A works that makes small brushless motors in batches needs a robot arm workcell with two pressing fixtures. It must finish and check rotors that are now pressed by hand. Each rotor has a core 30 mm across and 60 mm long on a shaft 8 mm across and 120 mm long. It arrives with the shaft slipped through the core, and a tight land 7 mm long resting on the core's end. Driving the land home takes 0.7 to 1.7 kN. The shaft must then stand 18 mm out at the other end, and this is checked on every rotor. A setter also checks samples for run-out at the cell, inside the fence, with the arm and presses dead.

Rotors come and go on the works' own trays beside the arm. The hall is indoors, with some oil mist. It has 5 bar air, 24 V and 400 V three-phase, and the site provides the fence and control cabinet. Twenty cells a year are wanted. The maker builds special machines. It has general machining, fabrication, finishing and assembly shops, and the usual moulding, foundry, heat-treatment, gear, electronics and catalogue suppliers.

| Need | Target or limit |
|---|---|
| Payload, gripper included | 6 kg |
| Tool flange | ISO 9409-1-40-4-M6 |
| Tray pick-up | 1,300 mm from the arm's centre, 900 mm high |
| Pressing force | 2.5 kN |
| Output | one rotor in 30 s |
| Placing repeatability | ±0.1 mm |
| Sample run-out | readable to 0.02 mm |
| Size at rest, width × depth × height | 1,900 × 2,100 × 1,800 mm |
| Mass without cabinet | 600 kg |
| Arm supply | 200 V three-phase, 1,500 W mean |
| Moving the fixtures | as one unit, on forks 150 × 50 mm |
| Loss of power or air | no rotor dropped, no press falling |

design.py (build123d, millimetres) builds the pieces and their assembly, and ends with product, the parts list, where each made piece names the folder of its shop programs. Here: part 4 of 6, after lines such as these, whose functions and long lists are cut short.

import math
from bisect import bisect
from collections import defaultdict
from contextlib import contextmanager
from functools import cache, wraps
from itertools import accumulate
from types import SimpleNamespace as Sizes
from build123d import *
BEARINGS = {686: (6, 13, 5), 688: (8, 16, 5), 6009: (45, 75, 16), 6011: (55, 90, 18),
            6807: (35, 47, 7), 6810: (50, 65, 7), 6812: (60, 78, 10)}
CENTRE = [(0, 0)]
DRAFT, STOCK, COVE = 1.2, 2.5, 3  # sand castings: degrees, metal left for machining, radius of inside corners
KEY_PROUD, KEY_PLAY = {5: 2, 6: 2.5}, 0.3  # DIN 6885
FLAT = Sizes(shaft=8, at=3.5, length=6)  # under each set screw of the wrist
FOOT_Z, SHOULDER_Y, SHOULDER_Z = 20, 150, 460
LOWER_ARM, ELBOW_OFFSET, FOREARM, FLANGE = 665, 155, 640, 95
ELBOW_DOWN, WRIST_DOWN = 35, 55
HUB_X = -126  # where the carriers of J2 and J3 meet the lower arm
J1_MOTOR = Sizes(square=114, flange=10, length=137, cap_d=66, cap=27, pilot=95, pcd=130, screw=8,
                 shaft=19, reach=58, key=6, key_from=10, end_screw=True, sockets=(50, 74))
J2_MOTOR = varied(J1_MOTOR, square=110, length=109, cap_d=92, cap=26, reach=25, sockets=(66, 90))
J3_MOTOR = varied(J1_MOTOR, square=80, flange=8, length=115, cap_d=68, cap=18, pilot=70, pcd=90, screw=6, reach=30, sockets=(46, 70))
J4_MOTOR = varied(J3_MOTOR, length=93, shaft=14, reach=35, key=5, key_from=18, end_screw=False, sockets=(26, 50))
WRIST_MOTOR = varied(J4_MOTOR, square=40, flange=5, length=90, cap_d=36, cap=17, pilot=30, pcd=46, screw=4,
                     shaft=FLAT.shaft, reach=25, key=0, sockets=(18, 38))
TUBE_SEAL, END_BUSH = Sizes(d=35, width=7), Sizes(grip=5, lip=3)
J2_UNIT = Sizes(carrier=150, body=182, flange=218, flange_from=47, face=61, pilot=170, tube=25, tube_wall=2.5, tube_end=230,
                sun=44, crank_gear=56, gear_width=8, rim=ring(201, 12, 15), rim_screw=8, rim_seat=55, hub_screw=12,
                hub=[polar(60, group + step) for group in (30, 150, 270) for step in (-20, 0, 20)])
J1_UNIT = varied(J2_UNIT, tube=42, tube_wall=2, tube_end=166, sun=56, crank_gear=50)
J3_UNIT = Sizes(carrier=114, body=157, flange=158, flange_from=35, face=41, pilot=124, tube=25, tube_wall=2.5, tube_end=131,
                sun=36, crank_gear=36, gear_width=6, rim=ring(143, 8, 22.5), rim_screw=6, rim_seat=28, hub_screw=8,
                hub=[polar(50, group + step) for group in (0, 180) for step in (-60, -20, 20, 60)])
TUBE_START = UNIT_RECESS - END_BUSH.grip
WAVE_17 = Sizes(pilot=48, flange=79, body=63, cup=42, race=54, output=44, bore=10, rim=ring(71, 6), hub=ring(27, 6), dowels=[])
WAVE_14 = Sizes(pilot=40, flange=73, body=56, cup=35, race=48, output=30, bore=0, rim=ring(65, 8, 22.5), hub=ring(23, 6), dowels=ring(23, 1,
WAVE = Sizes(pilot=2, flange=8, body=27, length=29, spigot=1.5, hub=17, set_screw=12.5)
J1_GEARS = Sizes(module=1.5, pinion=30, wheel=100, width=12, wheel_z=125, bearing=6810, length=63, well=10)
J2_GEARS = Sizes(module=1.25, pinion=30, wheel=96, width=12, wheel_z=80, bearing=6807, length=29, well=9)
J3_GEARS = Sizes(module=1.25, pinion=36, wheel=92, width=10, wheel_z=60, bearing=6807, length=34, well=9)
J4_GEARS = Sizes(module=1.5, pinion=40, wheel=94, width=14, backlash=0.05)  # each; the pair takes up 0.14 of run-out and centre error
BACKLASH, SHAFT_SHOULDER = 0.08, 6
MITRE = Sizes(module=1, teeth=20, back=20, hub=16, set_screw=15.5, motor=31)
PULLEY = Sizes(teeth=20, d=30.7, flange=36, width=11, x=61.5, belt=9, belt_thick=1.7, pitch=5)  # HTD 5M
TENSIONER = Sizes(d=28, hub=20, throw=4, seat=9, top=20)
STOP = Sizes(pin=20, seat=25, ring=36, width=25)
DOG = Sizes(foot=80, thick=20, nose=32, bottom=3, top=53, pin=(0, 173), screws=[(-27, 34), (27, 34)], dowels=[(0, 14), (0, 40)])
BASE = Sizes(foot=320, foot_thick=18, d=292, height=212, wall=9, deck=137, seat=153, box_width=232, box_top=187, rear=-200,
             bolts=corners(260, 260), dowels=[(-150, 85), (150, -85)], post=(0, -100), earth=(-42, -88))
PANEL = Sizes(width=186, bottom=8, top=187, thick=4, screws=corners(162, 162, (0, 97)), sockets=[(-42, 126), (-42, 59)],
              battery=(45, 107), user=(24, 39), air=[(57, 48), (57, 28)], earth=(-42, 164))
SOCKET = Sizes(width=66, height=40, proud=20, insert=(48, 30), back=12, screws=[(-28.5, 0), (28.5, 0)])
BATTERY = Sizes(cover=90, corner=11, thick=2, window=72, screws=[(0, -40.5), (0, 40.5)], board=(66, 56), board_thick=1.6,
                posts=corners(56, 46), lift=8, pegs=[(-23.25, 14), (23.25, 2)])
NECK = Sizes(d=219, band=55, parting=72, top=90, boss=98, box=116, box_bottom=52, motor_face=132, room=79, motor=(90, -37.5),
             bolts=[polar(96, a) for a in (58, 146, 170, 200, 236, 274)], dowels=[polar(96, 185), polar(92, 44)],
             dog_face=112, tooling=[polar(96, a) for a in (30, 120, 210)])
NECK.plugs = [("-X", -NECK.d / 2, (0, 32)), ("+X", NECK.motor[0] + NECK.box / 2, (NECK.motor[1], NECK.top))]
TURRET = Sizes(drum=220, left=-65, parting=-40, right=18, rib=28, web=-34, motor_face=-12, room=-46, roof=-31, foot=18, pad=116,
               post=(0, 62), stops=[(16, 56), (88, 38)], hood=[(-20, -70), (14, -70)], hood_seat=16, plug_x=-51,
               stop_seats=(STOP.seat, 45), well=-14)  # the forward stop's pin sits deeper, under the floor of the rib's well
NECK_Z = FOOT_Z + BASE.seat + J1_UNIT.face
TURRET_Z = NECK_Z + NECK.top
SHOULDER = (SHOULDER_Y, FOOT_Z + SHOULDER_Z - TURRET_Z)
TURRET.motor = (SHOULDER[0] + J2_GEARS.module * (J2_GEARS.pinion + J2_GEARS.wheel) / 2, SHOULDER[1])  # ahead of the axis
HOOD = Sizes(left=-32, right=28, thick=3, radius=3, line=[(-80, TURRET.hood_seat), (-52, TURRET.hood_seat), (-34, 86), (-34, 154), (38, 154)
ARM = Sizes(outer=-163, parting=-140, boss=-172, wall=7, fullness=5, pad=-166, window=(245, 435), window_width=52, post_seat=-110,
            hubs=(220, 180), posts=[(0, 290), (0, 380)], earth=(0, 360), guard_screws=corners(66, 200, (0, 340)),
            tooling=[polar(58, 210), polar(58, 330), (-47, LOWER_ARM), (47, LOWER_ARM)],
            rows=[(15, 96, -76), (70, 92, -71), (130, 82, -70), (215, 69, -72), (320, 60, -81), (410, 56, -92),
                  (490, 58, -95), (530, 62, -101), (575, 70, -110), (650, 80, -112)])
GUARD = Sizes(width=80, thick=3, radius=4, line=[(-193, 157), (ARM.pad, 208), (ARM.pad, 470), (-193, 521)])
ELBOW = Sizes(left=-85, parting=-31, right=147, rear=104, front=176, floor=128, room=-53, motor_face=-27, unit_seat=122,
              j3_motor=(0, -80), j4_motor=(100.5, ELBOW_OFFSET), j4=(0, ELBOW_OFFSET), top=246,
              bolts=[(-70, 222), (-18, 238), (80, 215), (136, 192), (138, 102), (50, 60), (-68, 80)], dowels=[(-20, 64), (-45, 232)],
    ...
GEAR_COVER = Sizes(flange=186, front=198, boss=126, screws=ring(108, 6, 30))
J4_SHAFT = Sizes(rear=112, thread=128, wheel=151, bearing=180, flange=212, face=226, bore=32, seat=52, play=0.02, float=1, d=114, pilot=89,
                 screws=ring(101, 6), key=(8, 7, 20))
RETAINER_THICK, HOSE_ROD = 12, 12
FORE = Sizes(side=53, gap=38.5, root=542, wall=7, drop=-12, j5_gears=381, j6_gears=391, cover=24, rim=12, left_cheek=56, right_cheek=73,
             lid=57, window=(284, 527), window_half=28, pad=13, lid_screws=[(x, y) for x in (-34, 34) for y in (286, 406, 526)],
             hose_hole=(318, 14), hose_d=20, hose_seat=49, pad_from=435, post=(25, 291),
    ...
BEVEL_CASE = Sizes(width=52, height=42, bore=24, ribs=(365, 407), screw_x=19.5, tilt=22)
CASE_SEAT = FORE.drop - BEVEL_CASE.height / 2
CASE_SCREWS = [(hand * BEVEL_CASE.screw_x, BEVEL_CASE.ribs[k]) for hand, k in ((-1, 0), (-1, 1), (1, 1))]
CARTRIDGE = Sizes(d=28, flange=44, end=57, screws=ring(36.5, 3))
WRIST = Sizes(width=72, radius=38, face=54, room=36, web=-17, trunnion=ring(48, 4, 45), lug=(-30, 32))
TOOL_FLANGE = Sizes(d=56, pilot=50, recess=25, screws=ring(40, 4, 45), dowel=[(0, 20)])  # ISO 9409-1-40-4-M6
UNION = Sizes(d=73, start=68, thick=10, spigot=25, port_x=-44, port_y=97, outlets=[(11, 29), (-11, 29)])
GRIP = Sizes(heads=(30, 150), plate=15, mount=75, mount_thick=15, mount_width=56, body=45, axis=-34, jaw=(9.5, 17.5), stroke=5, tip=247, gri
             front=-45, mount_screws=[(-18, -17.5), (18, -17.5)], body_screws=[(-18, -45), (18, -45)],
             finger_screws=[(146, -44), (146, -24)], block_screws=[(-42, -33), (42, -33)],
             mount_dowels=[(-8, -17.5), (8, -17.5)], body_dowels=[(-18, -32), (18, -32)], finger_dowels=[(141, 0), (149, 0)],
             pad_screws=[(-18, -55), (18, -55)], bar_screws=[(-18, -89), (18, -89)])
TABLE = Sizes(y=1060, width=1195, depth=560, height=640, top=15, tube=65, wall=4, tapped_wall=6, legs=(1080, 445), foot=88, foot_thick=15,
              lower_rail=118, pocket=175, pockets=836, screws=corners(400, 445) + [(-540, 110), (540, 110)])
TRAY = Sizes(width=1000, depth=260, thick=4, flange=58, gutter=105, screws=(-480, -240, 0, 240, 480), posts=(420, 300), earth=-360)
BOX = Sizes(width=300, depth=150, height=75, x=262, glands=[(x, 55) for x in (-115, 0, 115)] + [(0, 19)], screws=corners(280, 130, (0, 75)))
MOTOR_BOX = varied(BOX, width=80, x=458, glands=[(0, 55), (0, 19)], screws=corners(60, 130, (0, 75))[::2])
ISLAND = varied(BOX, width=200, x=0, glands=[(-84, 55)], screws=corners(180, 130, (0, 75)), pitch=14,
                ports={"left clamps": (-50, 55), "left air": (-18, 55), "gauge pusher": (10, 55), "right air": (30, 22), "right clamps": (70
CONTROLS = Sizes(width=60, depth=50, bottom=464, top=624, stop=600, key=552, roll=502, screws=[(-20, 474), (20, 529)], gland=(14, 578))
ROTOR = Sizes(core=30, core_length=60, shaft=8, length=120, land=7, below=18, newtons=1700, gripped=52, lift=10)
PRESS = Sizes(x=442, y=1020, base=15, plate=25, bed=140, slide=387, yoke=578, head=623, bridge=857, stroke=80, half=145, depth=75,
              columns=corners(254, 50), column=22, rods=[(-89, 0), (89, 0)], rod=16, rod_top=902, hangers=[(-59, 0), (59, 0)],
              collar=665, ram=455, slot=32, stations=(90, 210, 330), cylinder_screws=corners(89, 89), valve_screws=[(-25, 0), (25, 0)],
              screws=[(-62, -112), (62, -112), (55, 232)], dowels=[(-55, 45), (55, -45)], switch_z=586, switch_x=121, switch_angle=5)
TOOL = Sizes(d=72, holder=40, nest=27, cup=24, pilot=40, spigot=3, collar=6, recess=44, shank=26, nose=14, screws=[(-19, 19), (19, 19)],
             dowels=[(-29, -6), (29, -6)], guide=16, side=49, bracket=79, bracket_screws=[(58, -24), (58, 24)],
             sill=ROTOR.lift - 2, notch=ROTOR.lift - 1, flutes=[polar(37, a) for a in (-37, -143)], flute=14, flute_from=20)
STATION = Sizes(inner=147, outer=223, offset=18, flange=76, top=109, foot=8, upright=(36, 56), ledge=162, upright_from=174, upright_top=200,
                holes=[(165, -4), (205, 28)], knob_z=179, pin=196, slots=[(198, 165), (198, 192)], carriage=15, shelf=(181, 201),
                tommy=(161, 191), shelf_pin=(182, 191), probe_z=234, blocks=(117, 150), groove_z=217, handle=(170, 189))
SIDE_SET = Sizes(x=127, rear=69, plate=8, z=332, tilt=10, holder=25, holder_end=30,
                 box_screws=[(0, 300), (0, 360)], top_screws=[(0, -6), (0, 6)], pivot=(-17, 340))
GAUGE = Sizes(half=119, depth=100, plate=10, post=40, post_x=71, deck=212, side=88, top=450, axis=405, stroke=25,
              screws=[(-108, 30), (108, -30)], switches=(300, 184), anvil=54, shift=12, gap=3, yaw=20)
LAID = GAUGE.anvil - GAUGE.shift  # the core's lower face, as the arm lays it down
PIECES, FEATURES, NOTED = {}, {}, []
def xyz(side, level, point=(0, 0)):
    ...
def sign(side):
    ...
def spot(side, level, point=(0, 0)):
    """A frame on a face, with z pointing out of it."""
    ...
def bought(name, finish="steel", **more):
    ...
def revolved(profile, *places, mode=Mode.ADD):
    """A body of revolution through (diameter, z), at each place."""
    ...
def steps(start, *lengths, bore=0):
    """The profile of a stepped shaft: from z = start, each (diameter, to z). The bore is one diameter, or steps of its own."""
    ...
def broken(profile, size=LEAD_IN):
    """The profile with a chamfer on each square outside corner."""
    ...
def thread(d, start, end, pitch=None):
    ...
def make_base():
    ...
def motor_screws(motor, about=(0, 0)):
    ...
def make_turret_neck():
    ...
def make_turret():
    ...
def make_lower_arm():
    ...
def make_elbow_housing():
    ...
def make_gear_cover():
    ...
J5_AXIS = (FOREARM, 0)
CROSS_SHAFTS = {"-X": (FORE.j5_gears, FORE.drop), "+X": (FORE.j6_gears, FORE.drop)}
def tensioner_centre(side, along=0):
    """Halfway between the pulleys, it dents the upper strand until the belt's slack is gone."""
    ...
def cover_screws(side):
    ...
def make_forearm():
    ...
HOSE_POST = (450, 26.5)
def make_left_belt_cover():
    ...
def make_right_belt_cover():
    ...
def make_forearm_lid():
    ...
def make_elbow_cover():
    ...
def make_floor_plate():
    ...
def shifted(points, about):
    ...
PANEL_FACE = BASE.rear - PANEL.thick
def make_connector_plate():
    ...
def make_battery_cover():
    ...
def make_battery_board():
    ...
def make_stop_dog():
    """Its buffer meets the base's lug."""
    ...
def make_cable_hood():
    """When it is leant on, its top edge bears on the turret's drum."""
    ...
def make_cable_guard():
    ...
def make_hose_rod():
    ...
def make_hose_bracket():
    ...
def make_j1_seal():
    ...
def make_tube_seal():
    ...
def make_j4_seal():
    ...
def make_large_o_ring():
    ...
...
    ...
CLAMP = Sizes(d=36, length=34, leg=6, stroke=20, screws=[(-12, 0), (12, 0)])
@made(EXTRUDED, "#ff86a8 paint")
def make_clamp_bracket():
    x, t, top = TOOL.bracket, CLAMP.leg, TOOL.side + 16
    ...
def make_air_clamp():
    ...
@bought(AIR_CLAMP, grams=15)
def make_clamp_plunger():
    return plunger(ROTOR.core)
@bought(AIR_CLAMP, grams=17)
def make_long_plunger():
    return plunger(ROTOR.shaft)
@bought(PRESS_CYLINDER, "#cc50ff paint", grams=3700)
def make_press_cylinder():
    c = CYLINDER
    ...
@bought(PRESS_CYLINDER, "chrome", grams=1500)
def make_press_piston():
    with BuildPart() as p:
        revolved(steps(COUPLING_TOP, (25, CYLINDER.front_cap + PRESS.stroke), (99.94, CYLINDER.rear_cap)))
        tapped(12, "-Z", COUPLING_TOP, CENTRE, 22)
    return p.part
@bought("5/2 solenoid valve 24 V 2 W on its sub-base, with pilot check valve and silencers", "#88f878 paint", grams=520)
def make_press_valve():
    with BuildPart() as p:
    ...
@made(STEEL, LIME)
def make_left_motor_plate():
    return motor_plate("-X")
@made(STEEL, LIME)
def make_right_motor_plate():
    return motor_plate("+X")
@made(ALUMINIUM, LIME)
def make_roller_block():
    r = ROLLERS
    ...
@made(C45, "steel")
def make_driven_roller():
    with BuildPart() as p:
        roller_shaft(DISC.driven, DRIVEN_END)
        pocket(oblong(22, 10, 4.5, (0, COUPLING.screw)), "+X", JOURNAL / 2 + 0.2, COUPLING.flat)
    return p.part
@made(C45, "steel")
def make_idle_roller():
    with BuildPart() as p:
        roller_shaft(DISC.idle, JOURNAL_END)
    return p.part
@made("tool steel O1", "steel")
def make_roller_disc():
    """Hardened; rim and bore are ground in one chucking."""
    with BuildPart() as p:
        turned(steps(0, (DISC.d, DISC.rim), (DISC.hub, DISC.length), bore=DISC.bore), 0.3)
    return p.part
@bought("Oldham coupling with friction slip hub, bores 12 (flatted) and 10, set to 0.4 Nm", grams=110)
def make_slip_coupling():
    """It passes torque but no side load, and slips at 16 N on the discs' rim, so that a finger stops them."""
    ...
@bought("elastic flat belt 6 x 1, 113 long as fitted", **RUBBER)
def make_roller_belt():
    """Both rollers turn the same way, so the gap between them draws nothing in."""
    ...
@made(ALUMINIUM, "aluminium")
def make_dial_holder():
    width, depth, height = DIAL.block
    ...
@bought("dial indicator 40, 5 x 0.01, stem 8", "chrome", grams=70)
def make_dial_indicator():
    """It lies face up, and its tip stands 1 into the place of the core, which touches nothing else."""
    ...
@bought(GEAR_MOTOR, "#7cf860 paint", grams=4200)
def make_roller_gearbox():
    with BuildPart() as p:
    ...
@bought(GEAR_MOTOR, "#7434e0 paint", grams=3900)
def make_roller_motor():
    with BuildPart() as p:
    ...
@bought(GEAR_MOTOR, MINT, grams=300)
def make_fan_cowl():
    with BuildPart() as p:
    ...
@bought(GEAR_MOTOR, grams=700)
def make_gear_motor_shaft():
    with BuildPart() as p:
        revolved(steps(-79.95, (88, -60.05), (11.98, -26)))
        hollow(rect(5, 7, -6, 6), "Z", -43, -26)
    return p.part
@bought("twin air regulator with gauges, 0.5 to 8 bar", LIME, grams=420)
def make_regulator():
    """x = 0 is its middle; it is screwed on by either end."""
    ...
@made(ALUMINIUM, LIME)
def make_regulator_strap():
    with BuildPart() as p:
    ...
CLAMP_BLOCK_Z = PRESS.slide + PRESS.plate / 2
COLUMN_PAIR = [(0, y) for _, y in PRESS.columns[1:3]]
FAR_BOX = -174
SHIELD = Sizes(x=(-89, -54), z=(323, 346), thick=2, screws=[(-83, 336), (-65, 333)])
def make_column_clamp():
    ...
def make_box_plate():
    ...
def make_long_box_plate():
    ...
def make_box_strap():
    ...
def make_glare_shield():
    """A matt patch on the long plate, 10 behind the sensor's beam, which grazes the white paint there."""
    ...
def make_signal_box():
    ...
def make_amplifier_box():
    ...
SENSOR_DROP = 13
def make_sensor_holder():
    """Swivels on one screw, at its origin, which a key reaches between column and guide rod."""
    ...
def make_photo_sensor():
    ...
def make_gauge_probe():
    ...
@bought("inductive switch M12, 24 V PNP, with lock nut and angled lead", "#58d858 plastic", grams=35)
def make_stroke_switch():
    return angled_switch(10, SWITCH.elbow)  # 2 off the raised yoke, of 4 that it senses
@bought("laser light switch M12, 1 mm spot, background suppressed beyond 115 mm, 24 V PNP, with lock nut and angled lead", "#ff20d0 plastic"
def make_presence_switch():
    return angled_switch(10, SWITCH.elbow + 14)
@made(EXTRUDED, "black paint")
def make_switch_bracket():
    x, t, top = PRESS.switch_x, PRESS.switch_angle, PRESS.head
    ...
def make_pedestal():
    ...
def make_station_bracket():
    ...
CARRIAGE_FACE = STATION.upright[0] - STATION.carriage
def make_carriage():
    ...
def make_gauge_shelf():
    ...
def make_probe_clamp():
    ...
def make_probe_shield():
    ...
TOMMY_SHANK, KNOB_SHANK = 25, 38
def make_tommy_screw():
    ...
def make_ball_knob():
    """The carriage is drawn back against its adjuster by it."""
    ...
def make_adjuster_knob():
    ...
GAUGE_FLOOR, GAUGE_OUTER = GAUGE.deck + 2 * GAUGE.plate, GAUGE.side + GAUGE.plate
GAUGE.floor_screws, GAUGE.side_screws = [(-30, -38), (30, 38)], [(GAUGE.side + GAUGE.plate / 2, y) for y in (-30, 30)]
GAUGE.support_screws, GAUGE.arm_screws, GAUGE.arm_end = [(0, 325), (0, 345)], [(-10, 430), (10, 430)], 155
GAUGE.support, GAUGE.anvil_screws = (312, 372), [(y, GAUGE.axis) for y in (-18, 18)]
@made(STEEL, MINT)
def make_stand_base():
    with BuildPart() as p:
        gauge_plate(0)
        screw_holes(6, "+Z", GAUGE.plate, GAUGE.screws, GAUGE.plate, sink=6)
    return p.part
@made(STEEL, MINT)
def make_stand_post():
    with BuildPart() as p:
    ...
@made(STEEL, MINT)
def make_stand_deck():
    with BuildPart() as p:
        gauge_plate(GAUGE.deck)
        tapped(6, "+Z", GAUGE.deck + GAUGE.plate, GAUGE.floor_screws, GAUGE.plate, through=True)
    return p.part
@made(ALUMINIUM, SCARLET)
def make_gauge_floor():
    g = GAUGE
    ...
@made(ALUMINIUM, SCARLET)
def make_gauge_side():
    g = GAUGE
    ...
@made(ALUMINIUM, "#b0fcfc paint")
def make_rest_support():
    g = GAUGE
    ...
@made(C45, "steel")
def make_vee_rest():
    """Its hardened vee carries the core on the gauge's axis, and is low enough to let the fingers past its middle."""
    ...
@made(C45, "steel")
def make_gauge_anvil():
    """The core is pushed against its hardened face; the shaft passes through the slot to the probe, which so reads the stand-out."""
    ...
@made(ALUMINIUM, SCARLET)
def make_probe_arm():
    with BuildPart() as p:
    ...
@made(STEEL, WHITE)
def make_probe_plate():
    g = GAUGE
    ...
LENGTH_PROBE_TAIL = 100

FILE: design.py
@bought("inductive length probe, 25 mm range, 24 V, 0 to 10 V", "#f5149c paint", grams=220)
def make_length_probe():
    """With the core on the anvil, a pressed shaft drives its tip in by 9 and an unpressed one by 2; an empty vee reads 0."""
    with BuildPart() as p:
        revolved(broken(steps(LAID + ROTOR.below + GAUGE.gap - GAUGE.arm_end - 6, (6, -70), (15, -18), (20, 0), (24, 14), (22, 92), (7, LENGTH_PROBE_TAIL))))
        thread(20, 0, -18, pitch=1.5)
    return p.part


PUSHER = "round air cylinder 32 x 25, single-acting"


@bought(PUSHER, "#f5149c paint", grams=300)
def make_pusher_cylinder():
    with BuildPart() as p:
        revolved(broken(steps(-105, (41, 0), (20, 12), bore=[(0, -85), (32, GAUGE.stroke - 70), (12.06, 12)])))
        thread(20, 0, 12, pitch=1.5)
    return p.part


@bought(PUSHER, "chrome", grams=120)
def make_pusher_piston():
    """It stands clear even of an unpressed shaft, and stalls after 22 of its stroke on a pressed one."""
    tip = LAID + ROTOR.below - ROTOR.land - ROTOR.length - GAUGE.gap
    with BuildPart() as p:
        revolved(steps(-85, (31.94, -70), (12, GAUGE_OUTER + tip)))
    return p.part


# ======== Putting it together: each put() places copies, and is a step of the order ========
# Screws, studs and set screws in metal go in with threadlocker, which also seals the holes that open into a gear room.
# Motor flanges and the gear cover are bedded on liquid gasket. Each "glue" is retaining compound.
# Dowels (m6 in H7), seals (rubber 0.2 over size), clinched standoffs and the k5 journals of 6 and 8 are pressed, but drawn at nominal size

PLACES, BODIES = defaultdict(list), defaultdict(list)
JOINS, JOINTS, COUPLES, STOPS, DRIVES, BENCHES = [], [], [], [], [], [[]]
WORLD = Location()
PIECES["Purple finger"] = {**PIECES["Finger"], "finish": "#9c2890 plastic"}
PIECES["Upper tool holder"] = {**PIECES["Tool holder"], "finish": "#ffa07c paint"}
PIECES["Blue clamp bracket"] = {**PIECES["Clamp bracket"], "finish": "#78f0f8 paint"}
PIECES["Green stop buffer"] = {**PIECES["Stop buffer"], "finish": "#14c88c plastic"}
PIECES["Blue rod collar"] = {**PIECES["Rod collar"], "finish": "#78d8f0 paint"}


def point(frame, x=0, y=0, z=0):
    return [round(v, 3) for v in (frame * Pos(x, y, z)).position]


def heading(frame, way="+Z"):
    way = xyz(way, sign(way)) if isinstance(way, str) else Vector(way).normalized()
    return [round(v, 6) for v in (frame * Pos(way)).position - frame.position]


def moves(frame, *shifts):
    return [[round(v, 3) for v in (frame * Pos(shift)).position - frame.position] for shift in shifts]


def place(what, body, at):
    name = getattr(what, "name", what)
    PLACES[name].append(at)
    BODIES[body].append(f"{name}-{len(PLACES[name])}")
    return BODIES[body][-1]


def step(copies, frame, way, travel=300, **how):
    BENCHES[-1].append({"put": copies, **({"from": heading(frame, way), "travel": travel} if BENCHES[-1] and way else {}), **how})
    return copies


def put(what, body, at, way="+Z", join=None, **how):
    """One copy, which comes from that side of its own frame. join: (how, to what, ...)."""
    copy, = step([place(what, body, at)], at, way, **how)
    JOINS.extend([copy, other, join[0]] for other in (join or ())[1:])
    return copy


def put_unit(way, *parts):
    """The parts (piece, body, place) of a bought unit, in one step."""
    return step([place(*part) for part in parts], parts[0][2], way)


@contextmanager
def bench(name, frame, way, **how):
    """What is put inside is built aside, and then fitted as one."""
    BENCHES.append([])
    yield
    built = BENCHES.pop()
    BENCHES[-1].append({"group": name, "steps": built})
    step([f"@{name}"], frame, way, **how)


STANDARDS = {"Screw": "ISO4762 M", "Button screw": "ISO7380 M", "Countersunk screw": "ISO10642 M", "Set screw": "ISO4026 M", "Dowel": "ISO2338 "}


def screws(d, length, body, frame, side, level, points=CENTRE, kind="Screw", travel=0):
    name = f"{kind} {STANDARDS[kind].partition(' ')[2]}{d}x{length}"
    PIECES[name] = {"bought": f"{STANDARDS[kind]}{d}x{length}"}
    return step([place(name, body, frame * spot(side, level, q)) for q in points], frame, side, travel or length + d)


def button_screws(*where):
    return screws(*where, kind="Button screw")


def set_screw(d, length, body, frame, side, shaft_r, z):
    screws(d, length, body, frame, side, sign(side) * (shaft_r + length), [(0, z)], "Set screw")


def dowels(d, length, body, frame, side, floor, points, pressed_in):
    pins = screws(d, length, body, frame, side, floor, points, "Dowel")
    JOINS.extend([pin, pressed_in, "press"] for pin in pins)
    return pins


def stop_pins(body, frame, side, level, points, pressed_in, buffer=make_stop_buffer, neck=0, depth=STOP.seat):
    """neck: the bare length of pin under the buffer."""
    for q in points:
        pin, = dowels(STOP.pin, depth + neck + STOP.width, body, frame, side, level - sign(side) * depth, [q], pressed_in)
        put(buffer, body, frame * spot(side, level, q) * up(neck), join=("glue", pin), travel=STOP.width + 5)


POSTS, EARTHS = {}, {}


def post(name, size, body, at, **how):
    """A mount for a cable tie."""
    make = {"short": make_short_tie_post, "usual": make_tie_post, "long": make_long_tie_post}[size]
    POSTS[name] = put(make, body, at, None if how else "+Z", **how), at * up(getattr(TIE_POST, size))


def earth(name, body, at):
    """A stud for an earth wire, which leaves along its x."""
    EARTHS[name] = put(make_earth_stud, body, at), at * up(4.6) * spot("+X", 0)


def body_of(copy):
    return next(body for body, copies in BODIES.items() if copy in copies)


def bearing(number, at, way, inner_body, outer_body):
    listed = f"BEARING {number}" if number < 1000 else "ball bearing {}-2RS {}x{}x{}".format(number, *BEARINGS[number])
    names = [f"Bearing {number} {part} ring" for part in ("inner", "outer")]
    PIECES.update({name: {"bought": listed, "finish": "steel"} for name in names})
    return put_unit(way, (names[0], inner_body, at), (names[1], outer_body, at))


def seated(rings, shaft, housing):
    JOINS.extend([[rings[0], shaft, "press"], [rings[1], housing, "glue"]])


def joint(name, on, moves, frame, travel=None, kind="hinge", **more):
    JOINTS.append({"name": name, "type": kind, "on": on, "moves": moves, "at": point(frame), "axis": heading(frame),
                   **({"range": travel} if travel else {}), **more})


def couple(follows, drive, ratio, *between, **more):
    """For parallel axes the ratio is given as if both pointed the same way."""
    a, b = (Vector(next(j["axis"] for j in JOINTS if j["name"] == name)) for name in (follows, drive))
    COUPLES.append({"follows": follows, "drive": drive, "ratio": -ratio if a.dot(b) < -0.5 else ratio, "between": list(between), **more})


def drive(name, by, rated, peak, speed, **more):
    DRIVES.append({"joint": name, "by": list(by), "rated": rated, "peak": peak, "speed": speed, **more})


def air_slide(name, on, frame, stroke, unit, newtons, speed=100):
    joint(name, on, name, frame, [0, stroke], "slide")
    STOPS.extend({"joint": name, "at": end, "between": unit[::-1]} for end in (0, stroke))
    drive(name, unit, newtons, 1.2 * newtons, speed)  # at 5 and 6 bar; a gripper's spring, shut and open


def facing(frame, other, more=0):
    """The frame turned about its z until its x points at the other's axis, and then some more."""
    there = (frame.inverse() * other).position
    return frame * Rot(0, 0, math.degrees(math.atan2(there.Y, there.X)) + more)


def up(z):
    return Pos(0, 0, z)


FLIP, ABOUT = Rot(180, 0, 0), Rot(0, 0, 180)
AT_BASE, AT_NECK, AT_TURRET = up(FOOT_Z), up(NECK_Z), up(TURRET_Z)
AT_ARM = Pos(0, SHOULDER_Y, FOOT_Z + SHOULDER_Z)
AT_ELBOW = AT_ARM * up(LOWER_ARM) * Rot(-ELBOW_DOWN, 0, 0)
AT_FOREARM = AT_ELBOW * up(ELBOW_OFFSET)
AT_WRIST = AT_FOREARM * Pos(0, FOREARM, 0) * Rot(-WRIST_DOWN, 0, 0)

AT_TOOL = AT_WRIST * Pos(0, FLANGE, 0) * Rot(90, 0, 0)
J4_LINE, J6_LINE = AT_FOREARM * spot("+Y", 0), AT_WRIST * spot("+Y", 0)
AT_BATTERY = AT_BASE * spot("+Y", PANEL_FACE - BATTERY.thick, PANEL.battery)
AT_CASE = AT_FOREARM * up(FORE.drop)
AT_TABLE, AT_GAUGE = Pos(0, TABLE.y, 0), Pos(0, PRESS.y, TABLE.height)
AT_PRESSES = {"left": Pos(-PRESS.x, PRESS.y, TABLE.height), "right": Pos(PRESS.x, PRESS.y, TABLE.height)}
MOTORS = {
    "J1": Sizes(m=J1_MOTOR, parts=(make_j1_motor, make_j1_rotor), body="turret", at=AT_NECK * spot("-Z", NECK.motor_face, NECK.motor) * ABOUT),
    "J2": Sizes(m=J2_MOTOR, parts=(make_j2_motor, make_j2_rotor), body="turret", at=AT_TURRET * spot("-X", TURRET.motor_face, TURRET.motor)),
    "J3": Sizes(m=J3_MOTOR, parts=(make_j3_motor, make_j3_rotor), body="elbow", at=AT_ELBOW * spot("-X", ELBOW.motor_face, ELBOW.j3_motor) * Rot(0, 0, -90)),
    "J4": Sizes(m=J4_MOTOR, parts=(make_j4_motor, make_j4_rotor), body="elbow", at=AT_ELBOW * spot("+Y", ELBOW.rear, ELBOW.j4_motor) * Rot(0, 0, 90)),
    "J5": Sizes(m=WRIST_MOTOR, parts=(make_wrist_motor, make_wrist_rotor), body="forearm", at=AT_CASE * spot("+Y", CASE_ENDS["-Y"]) * ABOUT),
    "J6": Sizes(m=WRIST_MOTOR, parts=(make_wrist_motor, make_wrist_rotor), body="forearm", at=AT_CASE * spot("-Y", CASE_ENDS["+Y"]))}


@contextmanager
def motor(axis, shaft_at):
    """What is put inside goes on the motor's shaft; the motor is then pushed home and screwed down."""
    s, rotor = MOTORS[axis], f"{axis} rotor"
    with bench(f"{axis} motor", s.at, "-Z"):
        s.copies = put_unit("-Z", (s.parts[0], s.body, s.at), (s.parts[1], rotor, shaft_at))
        yield rotor
    screws(s.m.screw, {8: 25, 6: 20, 4: 12}[s.m.screw], s.body, s.at, "-Z", -s.m.flange, motor_screws(s.m))
    joint(rotor, s.body, rotor, s.at)


def pinion_drive(axis, gears, make_pinion, wheel_at, wheel):
    at = facing(MOTORS[axis].at, wheel_at, 180 / gears.pinion)
    well = SHAFT_SHOULDER + gears.length - gears.well
    with motor(axis, at) as rotor:
        copy = put(make_pinion, rotor, at * up(SHAFT_SHOULDER))
        put(make_end_washer, rotor, at * up(well))
        screws(6, 16, rotor, at, "+Z", well + 2)
    couple(rotor, f"{axis} centre gear", -gears.wheel / gears.pinion, copy, wheel)


def hollow_reducer(axis, u, gears, pieces, housing, case_at, carrier_at, carrier_body, seal_z):
    """Fits the reducer of J1, J2 or J3, its centre gear's bearing, guard tube, end bushes and seals, into the housing."""
    case, carrier, wheel, tube, bush, seal, o_ring_piece = pieces
    body, spin, wheel_at = body_of(housing), f"{axis} centre gear", facing(case_at, MOTORS[axis].at)
    with bench(f"{axis} reducer", case_at, "-Z"):
        _, carrier, wheel = put_unit("-Z", (case, body, case_at), (carrier, carrier_body, carrier_at), (wheel, spin, wheel_at))
        rings = bearing(gears.bearing, case_at * up(gears.wheel_z + gears.width + 4), "+Z", spin, body)
        tube = put(tube, carrier_body, carrier_at, "-Z", join=("glue", carrier))  # retaining compound, which also seals
        put(bush, carrier_body, carrier_at * up(TUBE_START) * FLIP, join=("glue", tube))
        put(o_ring_piece, body, case_at * up(u.face + 4))
    screws(u.rim_screw, 20 if u.rim_screw == 8 else 25, body, case_at, "-Z", u.rim_seat, u.rim)
    put(seal, body, case_at * up(seal_z), join=("press", housing))
    put(bush, carrier_body, carrier_at * up(u.tube_end), join=("glue", tube))
    seated(rings, wheel, housing)
    joint(spin, body, spin, case_at)
    return carrier, wheel, wheel_at


def build_base_and_turret():
    floor = put(make_floor_plate, "frame", WORLD)
    dowels(10, 30, "frame", WORLD, "+Z", FOOT_Z - 14, BASE.dowels, floor)
    joint("J1", "frame", "turret", AT_NECK, [-170, 170])
    j1 = AT_BASE * up(BASE.seat)
    with bench("base", WORLD, "+Z"):
        put(make_base, "frame", AT_BASE)
        post("base", "long", "frame", AT_BASE * spot("-Z", BASE.deck, BASE.post) * Rot(0, 0, 90))
        earth("base", "frame", AT_BASE * spot("-Z", BASE.deck, BASE.earth) * Rot(0, 0, 90))
        with bench("neck", WORLD, "+Z"):
            neck = put(make_turret_neck, "turret", AT_NECK)
            pieces = make_j1_reducer_case, make_j1_reducer_carrier, make_j1_centre_gear, make_j1_guard_tube, make_large_end_bush, make_j1_seal, make_large_o_ring
            carrier, wheel, wheel_at = hollow_reducer("J1", J1_UNIT, J1_GEARS, pieces, neck, j1, j1, "frame", J1_UNIT.face + NECK.boss - 7)
        screws(12, 35, "frame", AT_BASE, "-Z", BASE.deck, J1_UNIT.hub)
    screws(16, 35, "frame", AT_BASE, "+Z", BASE.foot_thick, BASE.bolts)
    for side, level, at in NECK.plugs:
        put(make_grease_plug, "turret", AT_NECK * spot(side, level - sign(side) * 1.5, at))
    dowels(10, 30, "turret", AT_NECK, "+Y", NECK.dog_face - 16, DOG.dowels, neck)
    with bench("stop dog", WORLD, "+Y"):
        stop_pins("turret", AT_NECK, "-Z", DOG.bottom, [DOG.pin], put(make_stop_dog, "turret", AT_NECK))
    screws(12, 40, "turret", AT_NECK, "+Y", NECK.dog_face + DOG.thick, DOG.screws)
    dowels(8, 24, "turret", AT_NECK, "+Z", NECK.top - 12, NECK.dowels, neck)
    turret = put(make_turret, "turret", AT_TURRET)
    screws(10, 25, "turret", AT_TURRET, "+Z", TURRET.foot - 10, NECK.bolts)
    post("turret", "usual", "turret", AT_TURRET * spot("+X", TURRET.web, TURRET.post) * Rot(0, 0, 90))
    for at, depth in zip(TURRET.stops, TURRET.stop_seats):
        stop_pins("turret", AT_TURRET, "-X", TURRET.left - STOCK, [at], turret, depth=depth)
    put(make_grease_plug, "turret", AT_TURRET * spot("+Y", TURRET.motor[0] + TURRET.pad / 2 - 1, (TURRET.roof, SHOULDER[1])))
    put(make_grease_plug, "turret", AT_ARM * spot("+Z", TURRET.drum / 2, (TURRET.plug_x, 0)))
    couple("J1 centre gear", "J1", -36, wheel, carrier, unit=True)
    pinion_drive("J1", J1_GEARS, make_j1_pinion, wheel_at, wheel)
    drive("J1", MOTORS["J1"].copies, 390, 980, 220, brake=True)  # 4.1 N m x 120 x 0.8


def build_shoulder():
    j2 = AT_ARM * spot("+X", HUB_X)
    joint("J2", "turret", "lower arm", AT_ARM * spot("-X", HUB_X + 30), [-90, 155])
    pieces = make_j2_reducer_case, make_j2_reducer_carrier, make_j2_centre_gear, make_j2_guard_tube, make_tube_end_bush, make_tube_seal, make_large_o_ring
    carrier, wheel, wheel_at = hollow_reducer("J2", J2_UNIT, J2_GEARS, pieces, "Turret-1", j2, j2, "lower arm", TURRET.motor_face - TUBE_SEAL.width - HUB_X)
    couple("J2 centre gear", "J2", 50, wheel, carrier, unit=True)
    pinion_drive("J2", J2_GEARS, make_j2_pinion, wheel_at, wheel)
    drive("J2", MOTORS["J2"].copies, 525, 1200, 200, brake=True)  # 4.1 N m x 160 x 0.8; 5,330 rpm at full speed
    put(make_lower_arm, "lower arm", AT_ARM, "-X")
    screws(12, 65, "lower arm", AT_ARM, "-X", ARM.boss, J2_UNIT.hub)
    earth("arm", "lower arm", AT_ARM * spot("-X", ARM.post_seat, ARM.earth) * Rot(0, 0, 90))
    for k, q in enumerate(ARM.posts):
        post(f"arm {k + 1}", "usual", "lower arm", AT_ARM * spot("-X", ARM.post_seat, q) * Rot(0, 0, 90))


def build_elbow():
    e, j3 = ELBOW, AT_ELBOW * spot("+X", HUB_X)
    joint("J3", "lower arm", "elbow", j3 * up(20), [ELBOW_DOWN - 85, ELBOW_DOWN + 160])
    joint("J4", "elbow", "forearm", J4_LINE * up(J4_SHAFT.bearing), [-180, 180])
    with bench("elbow", WORLD, "+X"):
        housing = put(make_elbow_housing, "elbow", AT_ELBOW)
        pieces = make_j3_reducer_case, make_j3_reducer_carrier, make_j3_centre_gear, make_j3_guard_tube, make_tube_end_bush, make_tube_seal, make_small_o_ring
        carrier, wheel, wheel_at = hollow_reducer("J3", J3_UNIT, J3_GEARS, pieces, housing, j3, AT_ARM * spot("+X", HUB_X, (0, LOWER_ARM)), "lower arm",
                                                  e.parting - TUBE_SEAL.width - HUB_X)
        couple("J3 centre gear", "J3", -47, wheel, carrier, unit=True)
        pinion_drive("J3", J3_GEARS, make_j3_pinion, wheel_at, wheel)
        unit = AT_ELBOW * spot("+Y", e.unit_seat, e.j4_motor)
        output = facing(unit, J4_LINE, 180 / J4_GEARS.pinion)
        _, cup = put_unit("+Z", (make_j4_circular_spline, "elbow", unit), (make_j4_flexspline, "J4 pinion", output))
        screws(4, 16, "elbow", unit, "+Z", WAVE.flange, WAVE_17.rim)
        gear = put(make_j4_pinion, "J4 pinion", output * up(WAVE.length))
        screws(4, 16, "J4 pinion", output, "+Z", WAVE.length + J4_GEARS.width - 5, WAVE_17.hub)
        with motor("J4", unit * up(e.rear - e.unit_seat)) as rotor:
            generator = put(make_j4_wave_generator, rotor, unit)
            set_screw(4, 5, rotor, unit, "+X", J4_MOTOR.shaft / 2 + KEY_PROUD[J4_MOTOR.key], WAVE.set_screw)
        joint("J4 pinion", "elbow", "J4 pinion", unit * up(20))
        couple("J4 pinion", "J4", -J4_GEARS.wheel / J4_GEARS.pinion, gear, "J4 wheel-1")
        couple(rotor, "J4 pinion", -30, generator, cup, unit=True)
        post("elbow", "long", "elbow", AT_ELBOW * spot("+X", e.parting, e.posts[0]) * Rot(0, 0, 75))
        for q, neck in zip(e.stops, e.stop_necks):
            stop_pins("elbow", AT_ELBOW, "-X", e.left - STOCK, [q], housing, "Green stop buffer", neck)
        for side, level, q in e.plugs + [("-Y", e.rear - 6, q) for q in e.drains]:
            put(make_grease_plug, "elbow", AT_ELBOW * spot(side, level - 4 * sign(side), q))
        put(make_grease_nipple, "elbow", AT_ELBOW * spot("+Z", e.top, e.nipple))
        put(make_breather, "elbow", AT_ELBOW * spot("+Z", e.top, e.breather))
        for make in (make_stud, make_hose_rod):
            put(make, "elbow", AT_ELBOW * spot("+Z", e.rod_seat, e.rod))
        put(make_hose_bracket, "elbow", AT_ELBOW, "+X")
        button_screws(5, 16, "elbow", AT_ELBOW, "+X", e.right + 8, e.bracket)
        put(make_gripper_valve, "elbow", AT_ELBOW, "-Y")
        screws(4, 30, "elbow", AT_ELBOW, "-Y", VALVE.rear + 6, e.valve)
    screws(8, 65, "lower arm", AT_ARM, "-X", ARM.boss, shifted(J3_UNIT.hub, (0, LOWER_ARM)))
    drive("J3", MOTORS["J3"].copies, 170, 420, 220, brake=True)
    drive("J4", MOTORS["J4"].copies, 20, 37, 410, brake=True)


SHAFTS = {}  # the frame of each wrist shaft, whose flats look along x


def mitre(body, at):
    copy = put(make_mitre_gear, body, at, "-Z")
    set_screw(3, 4, body, at, "+X", FLAT.at, MITRE.set_screw)
    return copy


def spindle(name, on, at, housing, shaft, end, gap_first):
    """A shaft in two bearings in its housing, with a mitre gear on its inner end. Each bearing is pressed by its inner ring."""
    SHAFTS[name] = at * Rot(0, 0, 90 + 180 / MITRE.teeth * gap_first)
    housing = put(housing, on, at)
    inner = bearing(688, at * up(MITRE.back), "-Z", name, on)
    shaft = put(shaft, name, SHAFTS[name])
    outer = bearing(688, at * up(end - 5), "+Z", name, on)
    seated(inner, shaft, housing)
    seated(outer, shaft, housing)
    joint(name, on, name, at * up(end - 5))
    return housing, mitre(name, SHAFTS[name])


def pulley(body):
    copy = put(make_pulley, body, SHAFTS[body] * up(PULLEY.x))
    set_screw(4, 8, body, SHAFTS[body], "+X", FLAT.at, PULLEY_SCREW)
    return copy


def tensioner(name, at, shaft, wheel, loop):
    _, roller = put_unit("+Z", (make_tensioner_hub, "forearm", at), (make_tensioner_roller, name, at))
    screws(5, 16, "forearm", at, "+Z", TENSIONER.seat, [(TENSIONER.throw, 0)])
    joint(name, "forearm", name, at * up(TENSIONER.top - 6))
    COUPLES.append({"follows": name, "drive": shaft, "between": [roller, wheel], "belt": loop, "crossed": True})


def build_wrist(forearm):
    left, right, half = AT_FOREARM * spot("-X", 0, J5_AXIS), AT_WRIST * spot("+X", 0), WRIST.width / 2
    joint("J5", "forearm", "wrist", right, [WRIST_DOWN - 135, WRIST_DOWN + 135])
    joint("J6", "wrist", "flange", J6_LINE * up(OUTPUT_FACE - 6), [-360, 360])
    wrist = put(make_wrist_body, "wrist", AT_WRIST, "+Y")
    _, cup = put_unit("-Z", (make_j5_circular_spline, "forearm", left * up(FORE.side) * FLIP), (make_j5_flexspline, "wrist", right * up(-FORE.side)))
    screws(4, 14, "wrist", right, "+Z", WRIST.web, WAVE_17.hub)
    with bench("J5 input", left, "+Z"):
        at = SHAFTS["J5 input"] = left * Rot(0, 0, 90)
        shaft = put(make_j5_input_shaft, "J5 input", at)
        generator = put(make_j5_wave_generator, "J5 input", at * up(FORE.side) * FLIP)
        set_screw(4, 5, "J5 input", at * up(FORE.side) * FLIP, "+X", FLAT.at, WAVE.set_screw)
    with bench("J5 cap", left, "+Z"):
        cap = put(make_j5_cap, "forearm", left)
        seated(bearing(688, left * up(FORE.side + 2), "-Z", "J5 input", "forearm"), shaft, cap)
    screws(4, 22, "forearm", left, "+Z", CAP_END, WAVE_17.rim)
    # The shaft's pulley end stands on an anvil while this bearing is pressed on by its inner ring, through the wrist's room.
    seated(bearing(686, left * up(J5_SHOULDER - 5), "-Z", "J5 input", "wrist"), shaft, wrist)
    joint("J5 input", "forearm", "J5 input", left * up(FORE.side + 4))
    couple("J5 input", "J5", -80, generator, cup, unit=True)
    with bench("trunnion", right, "+Z"):
        trunnion, centre = spindle("J6 centre shaft", "wrist", right, make_trunnion, make_cross_shaft, CARTRIDGE.end, True)
        rings = bearing(6812, right * up(FORE.side - BEARINGS[6812][2]), "-Z", "wrist", "forearm")
    seated(rings, trunnion, forearm)
    screws(4, 20, "wrist", right, "+Z", half + 12, WRIST.trunnion)
    unit = J6_LINE * up(WRIST.face)
    with bench("J6 input", J6_LINE, "+Z"):
        _, gear = spindle("J6 input", "wrist", J6_LINE, make_j6_sleeve, make_j6_input_shaft, SLEEVE_END, False)
        at = SHAFTS["J6 input"] * up(WRIST.face)
        generator = put(make_j6_wave_generator, "J6 input", at)
        set_screw(4, 5, "J6 input", at, "+X", FLAT.at, WAVE.set_screw)
    with bench("J6 reducer", unit, "+Z"):  # its dowel is pressed against an anvil in the empty cup, so that the bearing takes no force
        _, cup = put_unit("+Z", (make_j6_circular_spline, "wrist", unit), (make_j6_flexspline, "flange", unit))
        dowels(3, 8, "flange", J6_LINE, "+Z", OUTPUT_FACE - 5, WAVE_14.dowels, cup)
    screws(4, 16, "wrist", unit, "+Z", WAVE.flange, WAVE_14.rim)
    with bench("tool flange", J6_LINE, "+Z"):
        dowels(6, 24, "flange", J6_LINE, "+Z", FLANGE - 7, TOOL_FLANGE.dowel, put(make_tool_flange, "flange", J6_LINE))
    screws(4, 14, "flange", J6_LINE, "+Z", FLANGE - 6, WAVE_14.hub)
    couple("J6 input", "J6", -50, generator, cup, unit=True)
    couple("J6 centre shaft", "J6 input", -1, centre, gear)
    return {"J5": "J5 input", "J6": "J6 centre shaft"}


def build_forearm():
    s, gears, sides = J4_SHAFT, {}, {"J5": "-X", "J6": "+X"}
    with bench("forearm", AT_FOREARM, "+Y"):
        forearm = put(make_forearm, "forearm", AT_FOREARM)
        post("forearm", "long", "forearm", AT_FOREARM * spot("+Z", CASE_SEAT, FORE.post) * Rot(0, 0, 90), path=moves(AT_FOREARM, (0, 0, 12), (-12, 12, 0), (0, 0, 120)))
        tilt = {"at": point(AT_CASE, y=CASE_ENDS["-Y"] - WRIST_MOTOR.length - WRIST_MOTOR.cap), "axis": heading(AT_CASE, "+X"), "angle": BEVEL_CASE.tilt}
        with bench("wrist motors", AT_FOREARM * Rot(BEVEL_CASE.tilt, 0, 0), "+Y", turn=tilt):
            put(make_bevel_case, "forearm", AT_CASE)
            for axis in sides:
                with motor(axis, MOTORS[axis].at) as rotor:
                    gears[axis] = mitre(rotor, MOTORS[axis].at * up(MITRE.motor) * FLIP)
        for axis, side in sides.items():
            at, name = AT_FOREARM * spot(side, 0, CROSS_SHAFTS[side]), f"{axis} cross shaft"
            with bench(name, at, "+Z"):
                _, gears[name] = spindle(name, "forearm", at, make_cartridge, make_cross_shaft, CARTRIDGE.end, True)
            screws(4, 12, "forearm", at, "+Z", CARTRIDGE.end, CARTRIDGE.screws)
        screws(4, 50, "forearm", AT_CASE, "+Z", BEVEL_CASE.height / 2, CASE_SCREWS)  # on bare ribs, so that the motors' earth reaches the forearm
        post("bevel case", "short", "forearm", AT_CASE * spot("+Z", BEVEL_CASE.height / 2, CASE_POST) * Rot(0, 0, 90))
        inputs = build_wrist(forearm)
        for (axis, side), belt_piece, cover in zip(sides.items(), (make_j5_belt, make_j6_belt), (make_left_belt_cover, make_right_belt_cover)):
            name = f"{axis} cross shaft"
            wheels = [pulley(name), pulley(inputs[axis])]
            loop = put(belt_piece, "forearm", AT_FOREARM, None, in_place="wound")  # it is endless, and slides on with its two pulleys
            COUPLES.append({"follows": name, "drive": inputs[axis], "between": wheels, "belt": loop})
            tensioner(f"{axis} tensioner", AT_FOREARM * spot(side, sign(side) * FORE.side, tensioner_centre(side)), name, wheels[0], loop)
            couple(f"{axis} rotor", name, 1, gears[axis], gears[name])
            put(cover, "forearm", AT_FOREARM, side)
            screws(4, 20, "forearm", AT_FOREARM, side, sign(side) * (FORE.side + FORE.cover - 11), cover_screws(side))
        post("belt cover", "usual", "forearm", AT_FOREARM * spot("-X", -FORE.side - FORE.cover, HOSE_POST))
        shaft = put(make_j4_shaft, "forearm", J4_LINE, "-Z")
        screws(6, 20, "forearm", J4_LINE, "-Z", s.flange + 6.5, s.screws)
        with bench("gear cover", J4_LINE, "-Z"):
            cover = put(make_gear_cover, "elbow", AT_ELBOW)
            seated(bearing(6011, J4_LINE * up(s.bearing), "+Z", "forearm", "elbow"), shaft, cover)
            retainer = put(make_j4_retainer, "elbow", J4_LINE * up(GEAR_COVER.front))
            screws(5, 16, "elbow", J4_LINE, "+Z", GEAR_COVER.front + RETAINER_THICK - 6, GEAR_COVER.screws)
            put(make_j4_seal, "elbow", J4_LINE * up(GEAR_COVER.front + RETAINER_THICK - 8), join=("press", retainer))
        put(make_j4_key, "forearm", J4_LINE, "+X")
        put(make_j4_wheel, "forearm", J4_LINE * up(s.wheel), "-Z")
        put(make_j4_lock_nut, "forearm", J4_LINE * up(s.wheel), "-Z")
        inner, _ = bearing(6009, J4_LINE * up(s.rear), "-Z", "forearm", "elbow")  # its outer ring slides in, greased
        JOINS.append([inner, shaft, "press"])
    dowels(6, 20, "elbow", AT_ELBOW, "+Y", ELBOW.front - 10, ELBOW.dowels, "Elbow housing-1")
    screws(6, 20, "elbow", AT_ELBOW, "+Y", GEAR_COVER.flange, ELBOW.bolts, travel=300)
    drive("J5", MOTORS["J5"].copies, 17, 43, 410, brake=True)
    drive("J6", MOTORS["J6"].copies, 7, 23, 610, brake=True, **{"with": "J5"})


def close_arm():
    with bench("connector plate", WORLD, "-Y"):
        put(make_connector_plate, "frame", AT_BASE)
        for socket, about in zip((make_encoder_socket, make_motor_socket), PANEL.sockets):
            put(socket, "frame", AT_BASE * spot("-Y", PANEL_FACE, about))
            screws(3, 10, "frame", AT_BASE, "+Y", BASE.rear, shifted(SOCKET.screws, about))
        put(make_user_socket, "frame", AT_BASE * spot("-Y", PANEL_FACE, PANEL.user))
        for about in PANEL.air:
            put(make_air_inlet, "frame", AT_BASE * spot("-Y", PANEL_FACE, about))
        earth("plate", "frame", AT_BASE * spot("+Y", BASE.rear, PANEL.earth))
    button_screws(8, 12, "frame", AT_BASE, "-Y", PANEL_FACE, PANEL.screws)
    with bench("battery", WORLD, "-Y"):
        cover = put(make_battery_cover, "frame", AT_BATTERY)
        for q in BATTERY.posts:
            put(make_standoff, "frame", AT_BATTERY * Pos(q), "-Z", join=("press", cover))
        put(make_battery_board, "frame", AT_BATTERY * up(BATTERY.lift))
        screws(3, 6, "frame", AT_BATTERY, "+Z", BATTERY.lift + BATTERY.board_thick, BATTERY.posts)
    button_screws(3, 6, "frame", AT_BATTERY, "-Z", 0, BATTERY.screws)
    put(make_cable_hood, "turret", AT_TURRET)
    button_screws(5, 10, "turret", AT_TURRET, "+Z", TURRET.hood_seat + HOOD.thick, TURRET.hood)
    put(make_cable_guard, "lower arm", AT_ARM, "-X")
    button_screws(5, 10, "lower arm", AT_ARM, "-X", ARM.pad - GUARD.thick, ARM.guard_screws)
    put(make_elbow_cover, "elbow", AT_ELBOW, "-Y")
    screws(5, 16, "elbow", AT_ELBOW, "+X", ELBOW.parting + 7, ELBOW.cover_screws)
    put(make_forearm_lid, "forearm", AT_FOREARM)
    button_screws(4, 8, "forearm", AT_FOREARM, "+Z", FORE.lid + 2, FORE.lid_screws)


def build_gripper():
    """Its hoses are threaded while elbow and forearm are still open."""
    g = GRIP
    put(make_hose_grommet, "forearm", AT_FOREARM * spot("-X", -FORE.hose_seat, FORE.hose_hole), join=("press", "Forearm-1"))
    put_unit("+Z", (make_union_stator, "wrist", J6_LINE), (make_union_rotor, "flange", J6_LINE))
    screws(4, 30, "wrist", AT_WRIST, "+Y", UNION.start + 8, [WRIST.lug])
    with bench("gripper", AT_TOOL, "-Z"):
        plate_copy = put(make_gripper_plate, "flange", AT_TOOL)
        put(make_pusher_block, "flange", AT_TOOL, "-Z")
        screws(5, 20, "flange", AT_TOOL, "+Z", PLATE_TOP - 5.5, g.block_screws)
        for head, angle in zip("AB", g.heads):
            at = AT_TOOL * Rot(0, 0, angle)
            dowels(4, 12, "flange", at, "+X", g.mount - 6, g.mount_dowels, plate_copy)
            dowels(4, 12, "flange", at, "+X", HEAD_FACE - 6, g.body_dowels, put(make_gripper_mount, "flange", at, "+X"))
            screws(5, 20, "flange", at, "+X", HEAD_FACE - 5.5, g.mount_screws)
            jaws = {f"jaw {head}{k + 1}": at * up(g.axis) * Rot(180 * k, 0, 0) for k in range(2)}
            body, *copies = put_unit("+X", (make_gripper_body, "flange", at), *[(make_gripper_jaw, *jaw) for jaw in jaws.items()])
            screws(5, 25, "flange", at, "-X", g.mount, g.body_screws)
            for (name, jaw_at), jaw in zip(jaws.items(), copies):
                dowels(4, 12, name, jaw_at, "+Y", g.jaw[1] - 5, g.finger_dowels, jaw)
                put(make_finger if head == "A" else "Purple finger", name, jaw_at, "+Y")
                button_screws(4, 20, name, jaw_at, "+Y", g.jaw[1] + 12, shifted(g.finger_screws, (0, -g.axis)))
                air_slide(name, "flange", jaw_at * spot("-Y", sum(g.jaw) / 2, (JAW_FACE - 11, 0)), g.stroke, [body, jaw], 60, 50)
        put(make_pusher_plate, "flange", AT_TOOL, "-Y")
        screws(6, 16, "flange", AT_TOOL, "-Y", g.front - 6, g.pad_screws)
        put(make_pusher_bar, "flange", AT_TOOL, "-Z")
        screws(6, 20, "flange", AT_TOOL, "-Y", g.front - 6, g.bar_screws)
    screws(6, 35, "flange", AT_TOOL, "-Z", PLATE_BOTTOM, TOOL_FLANGE.screws)


def on_tray(box, hand):
    return AT_TRAY * Pos(hand * box.x, TRAY.gutter, TRAY.thick)

def build_table():
    """The frame is MIG welded, and painted afterwards."""
    t, (x, y) = TABLE, (v / 2 for v in TABLE.legs)
    with bench("table", WORLD, "+Y"):
        ends = []
        for hand in (-1, 1):
            with bench(f"table end {len(ends) + 1}", WORLD, "+X"):
                legs = [put(make_table_leg, "frame", AT_TABLE * Pos(hand * x, -y))]
                rails = [put(rail_piece, "frame", AT_TABLE * Pos(hand * x, 0, z), "+Y", join=("weld", *legs))
                         for rail_piece, z in ((make_lower_short_rail, t.lower_rail), (make_upper_short_rail, UPPER_RAIL))]
                legs.append(put(make_table_leg, "frame", AT_TABLE * Pos(hand * x, y), "+Y", join=("weld", *rails)))
                for leg, at in zip(legs, (Pos(hand * x, -y), Pos(hand * x, y) * ABOUT)):
                    put(make_table_foot, "frame", AT_TABLE * at, "-Z", join=("weld", leg))
            ends.append(legs)
            if hand < 0:
                long_rails = [[put(rail_piece, "frame", AT_TABLE * Pos(0, side * y, z), "+X") for side in (-1, 1)]
                              for rail_piece, z in ((make_lower_long_rail, t.lower_rail), (make_upper_long_rail, UPPER_RAIL))]
        JOINS.extend([rails[k], legs[k], "weld"] for rails in long_rails for legs in ends for k in (0, 1))
        for hand in (-1, 1):
            put(make_fork_pocket, "frame", AT_TABLE * Pos(hand * t.pockets / 2, 0, UPPER_RAIL - t.tube), "-Y", join=("weld", *long_rails[1]))
        top = put(make_table_top, "frame", AT_TABLE)
        screws(6, 25, "frame", AT_TABLE, "+Z", t.height, t.screws, "Countersunk screw")
        dowels(8, 24, "frame", AT_TABLE, "+Z", t.height - 10, [q for at in PRESS_AT for q in shifted(PRESS.dowels, at)], top)
        put(make_box_tray, "frame", AT_TRAY, "+Y")
        screws(6, 12, "frame", AT_TRAY, "+Y", TRAY.thick, on_rail(*TRAY.screws))  # on bare faces, so that the earth reaches the frame
        for k, q in enumerate(on_rail(*TRAY.posts)):
            post(f"tray {k + 1}", "long", "frame", AT_TRAY * spot("+Y", TRAY.thick, q))
        earth("table", "frame", AT_TRAY * spot("+Y", TRAY.thick, *on_rail(TRAY.earth)) * ABOUT)
        for make, box, hands in ((make_junction_box, BOX, (-1, 1)), (make_motor_box, MOTOR_BOX, (-1, 1)), (make_valve_island, ISLAND, [0])):
            for hand in hands:
                put(make, "frame", on_tray(box, hand))
                screws(5, 10, "frame", on_tray(box, hand), "+Z", 6, box.screws)
        for at in AT_CONTROLS.values():
            put(make_control_station, "frame", at, "+Y")
            screws(5, 12, "frame", at, "+Y", 6, CONTROLS.screws)


AT_TRAY = AT_TABLE * Pos(0, (TABLE.legs[1] + TABLE.tube) / 2, TOP_UNDER - TABLE.tube)
AT_CONTROLS = {hand: AT_TABLE * Pos(hand * TABLE.legs[0] / 2, (TABLE.legs[1] + TABLE.tube) / 2) for hand in (-1, 1)}
LEADS = defaultdict(list)  # for each mast: what is wired down it


def lead(mast, name, copy, at, kind, tie, *via):
    """A cable or hose that leaves a copy along the z of its frame, and passes the points on its way to a tie on the mast."""
    LEADS[mast].append(Sizes(name=name, copy=copy, at=at, kind=kind, tie=tie, via=via))


def build_station(name, at):
    with bench(name, at, "+Z"):
        put(make_pedestal, "frame", at)
        put(make_station_bracket, "frame", at)
        button_screws(5, 16, "frame", at, "+Z", STATION.top + STATION.foot, STATION.holes)
    screws(5, 16, "frame", at, "-Z", 6, STATION.holes)


def build_carriage(name, at, rear):
    """The knob pushes the carriage along its slots, and two screws then clamp it to the station."""
    s, clamp_at = STATION, (STATION.blocks[1] + 8, 0)
    with bench(name, at, None, path=moves(at, (0, -16, 0), (300, 0, 0))):
        carriage = put(make_carriage, "frame", at)
        dowels(6, 24, "frame", at, "+Y", s.upright[0] - 10, [(s.pin, s.knob_z)], carriage)
        dowels(6, 20, "frame", at, "-Y", CARRIAGE_FACE + 10, [s.shelf_pin], carriage)
        put(make_gauge_shelf, "frame", at, "-Y")
        for block, x in zip((make_probe_shield, make_probe_clamp), s.blocks):
            put(block, "frame", at)
            button_screws(5, 30, "frame", at, "-Z", s.shelf[0], [(x, 0)])
        button_screws(5, 6, "frame", at, "-Y", -12.5, [(s.blocks[1], s.groove_z)])
        put(make_ball_knob, "frame", at * spot("-Y", CARRIAGE_FACE - 35, s.handle))
        probe_at = at * spot("+X", s.blocks[1] + 16, (0, s.probe_z))
        probe = put(make_gauge_probe, "frame", probe_at)
        if rear:  # out of a hand's reach
            screws(6, 6, "frame", at, "+Z", s.probe_z + 12, [clamp_at], "Set screw")
        else:
            put(make_tommy_screw, "frame", at * spot("+Z", s.probe_z + 6 + TOMMY_SHANK, clamp_at))
    put(make_tommy_screw, "frame", at * spot("+Y", s.upright[0], s.tommy), travel=40)
    button_screws(5, 30, "frame", at, "+Y", s.upright[1], s.slots)
    put(make_adjuster_knob, "frame", at * spot("+X", s.pin + 3 + KNOB_SHANK, (BED_SCREW[0], s.knob_z)))
    return probe, probe_at * up(73)


def build_tool(plate_copy, at, bracket_at, clamp, insert, holder, nest, bracket, plunger_piece):
    body = body_of(plate_copy)
    dowels(6, 20, body, at, "+Z", -11, TOOL.dowels, plate_copy)
    put(insert, body, at)
    put(holder, body, at)
    put(nest, body, at * up(TOOL.holder))
    screws(5, 60, body, at, "+Z", TOOL.holder + TOOL.nest - 17, TOOL.screws)
    unit_at = bracket_at * spot("-X", TOOL.bracket - CLAMP.leg, (0, TOOL.side))
    unit = put_unit("-Z", (make_air_clamp, body, unit_at), (plunger_piece, clamp, unit_at))
    put(bracket, body, bracket_at, "+X")
    screws(5, 16, body, bracket_at, "+Z", CLAMP.leg, TOOL.bracket_screws)
    button_screws(4, 12, body, bracket_at, "+X", TOOL.bracket, shifted(CLAMP.screws, (0, TOOL.side)))
    return unit, unit_at


def build_side_set(side, press, hand):
    """A clamp on two columns carries a plate with a box behind it and a slanted sensor in front."""
    s, line = SIDE_SET, press * Pos(hand * SIDE_SET.x, 0, 0)
    outward = WORLD if hand > 0 else ABOUT
    plate_piece = make_box_plate if side == "left" else make_box_strap if hand > 0 else make_long_box_plate
    box_x = hand * FAR_BOX * (plate_piece is make_long_box_plate)
    clamp_at = line * up(CLAMP_BLOCK_Z) * Rot(0, 90 - 90 * hand, 0)
    put(make_column_clamp, "frame", clamp_at, (0, 0, hand))
    screws(8, 16, "frame", clamp_at, "+X", PRESS.column / 2 + 16, [(COLUMN_PAIR[0][1], 0)], "Set screw")
    with bench(f"{side} box {hand + 2}", WORLD, "+Y"):
        put(plate_piece, "frame", line * Pos(0, s.rear + s.plate / 2, 0) * outward)
        box_at = line * Pos(box_x, s.rear + s.plate, 0)
        box = put(make_signal_box if hand > 0 else make_amplifier_box, "frame", box_at, "+Y")
        button_screws(5, 16, "frame", line, "-Y", s.rear, shifted(s.box_screws, (box_x, 0)))
        if box_x:
            put(make_glare_shield, "frame", line * Pos(0, s.rear) * outward, "+Y")
            button_screws(4, 8, "frame", line * Pos(0, s.rear) * outward, "+Y", SHIELD.thick, SHIELD.screws)
        holder_at = line * Pos(hand * s.pivot[0], s.rear - s.holder / 2, s.pivot[1]) * outward * Rot(0, -s.tilt, 0)
        put(make_sensor_holder, "frame", holder_at, (0, -hand, 0))
        button_screws(4, 30, "frame", line, "-Y", s.rear - s.holder, [(hand * s.pivot[0], s.pivot[1])])
        sensor_at = holder_at * spot("+X", s.holder_end, (0, -SENSOR_DROP))
        sensor = put(make_photo_sensor, "frame", sensor_at)
    screws(5, 16, "frame", line, "+Y", s.rear + s.plate, shifted(s.top_screws, (0, CLAMP_BLOCK_Z)))
    lead((side, hand), "presence", sensor, sensor_at * up(66), "sensor", 2,
         point(line, hand * 100, 80, 344), point(line, hand * 60, 125, 335))
    kind = "lamps" if hand > 0 else "amplifier"
    lead((side, hand), kind, box, box_at * spot("+Y", 45, (0, 350)), kind, 2, point(line, box_x * 0.8, 152, 338))
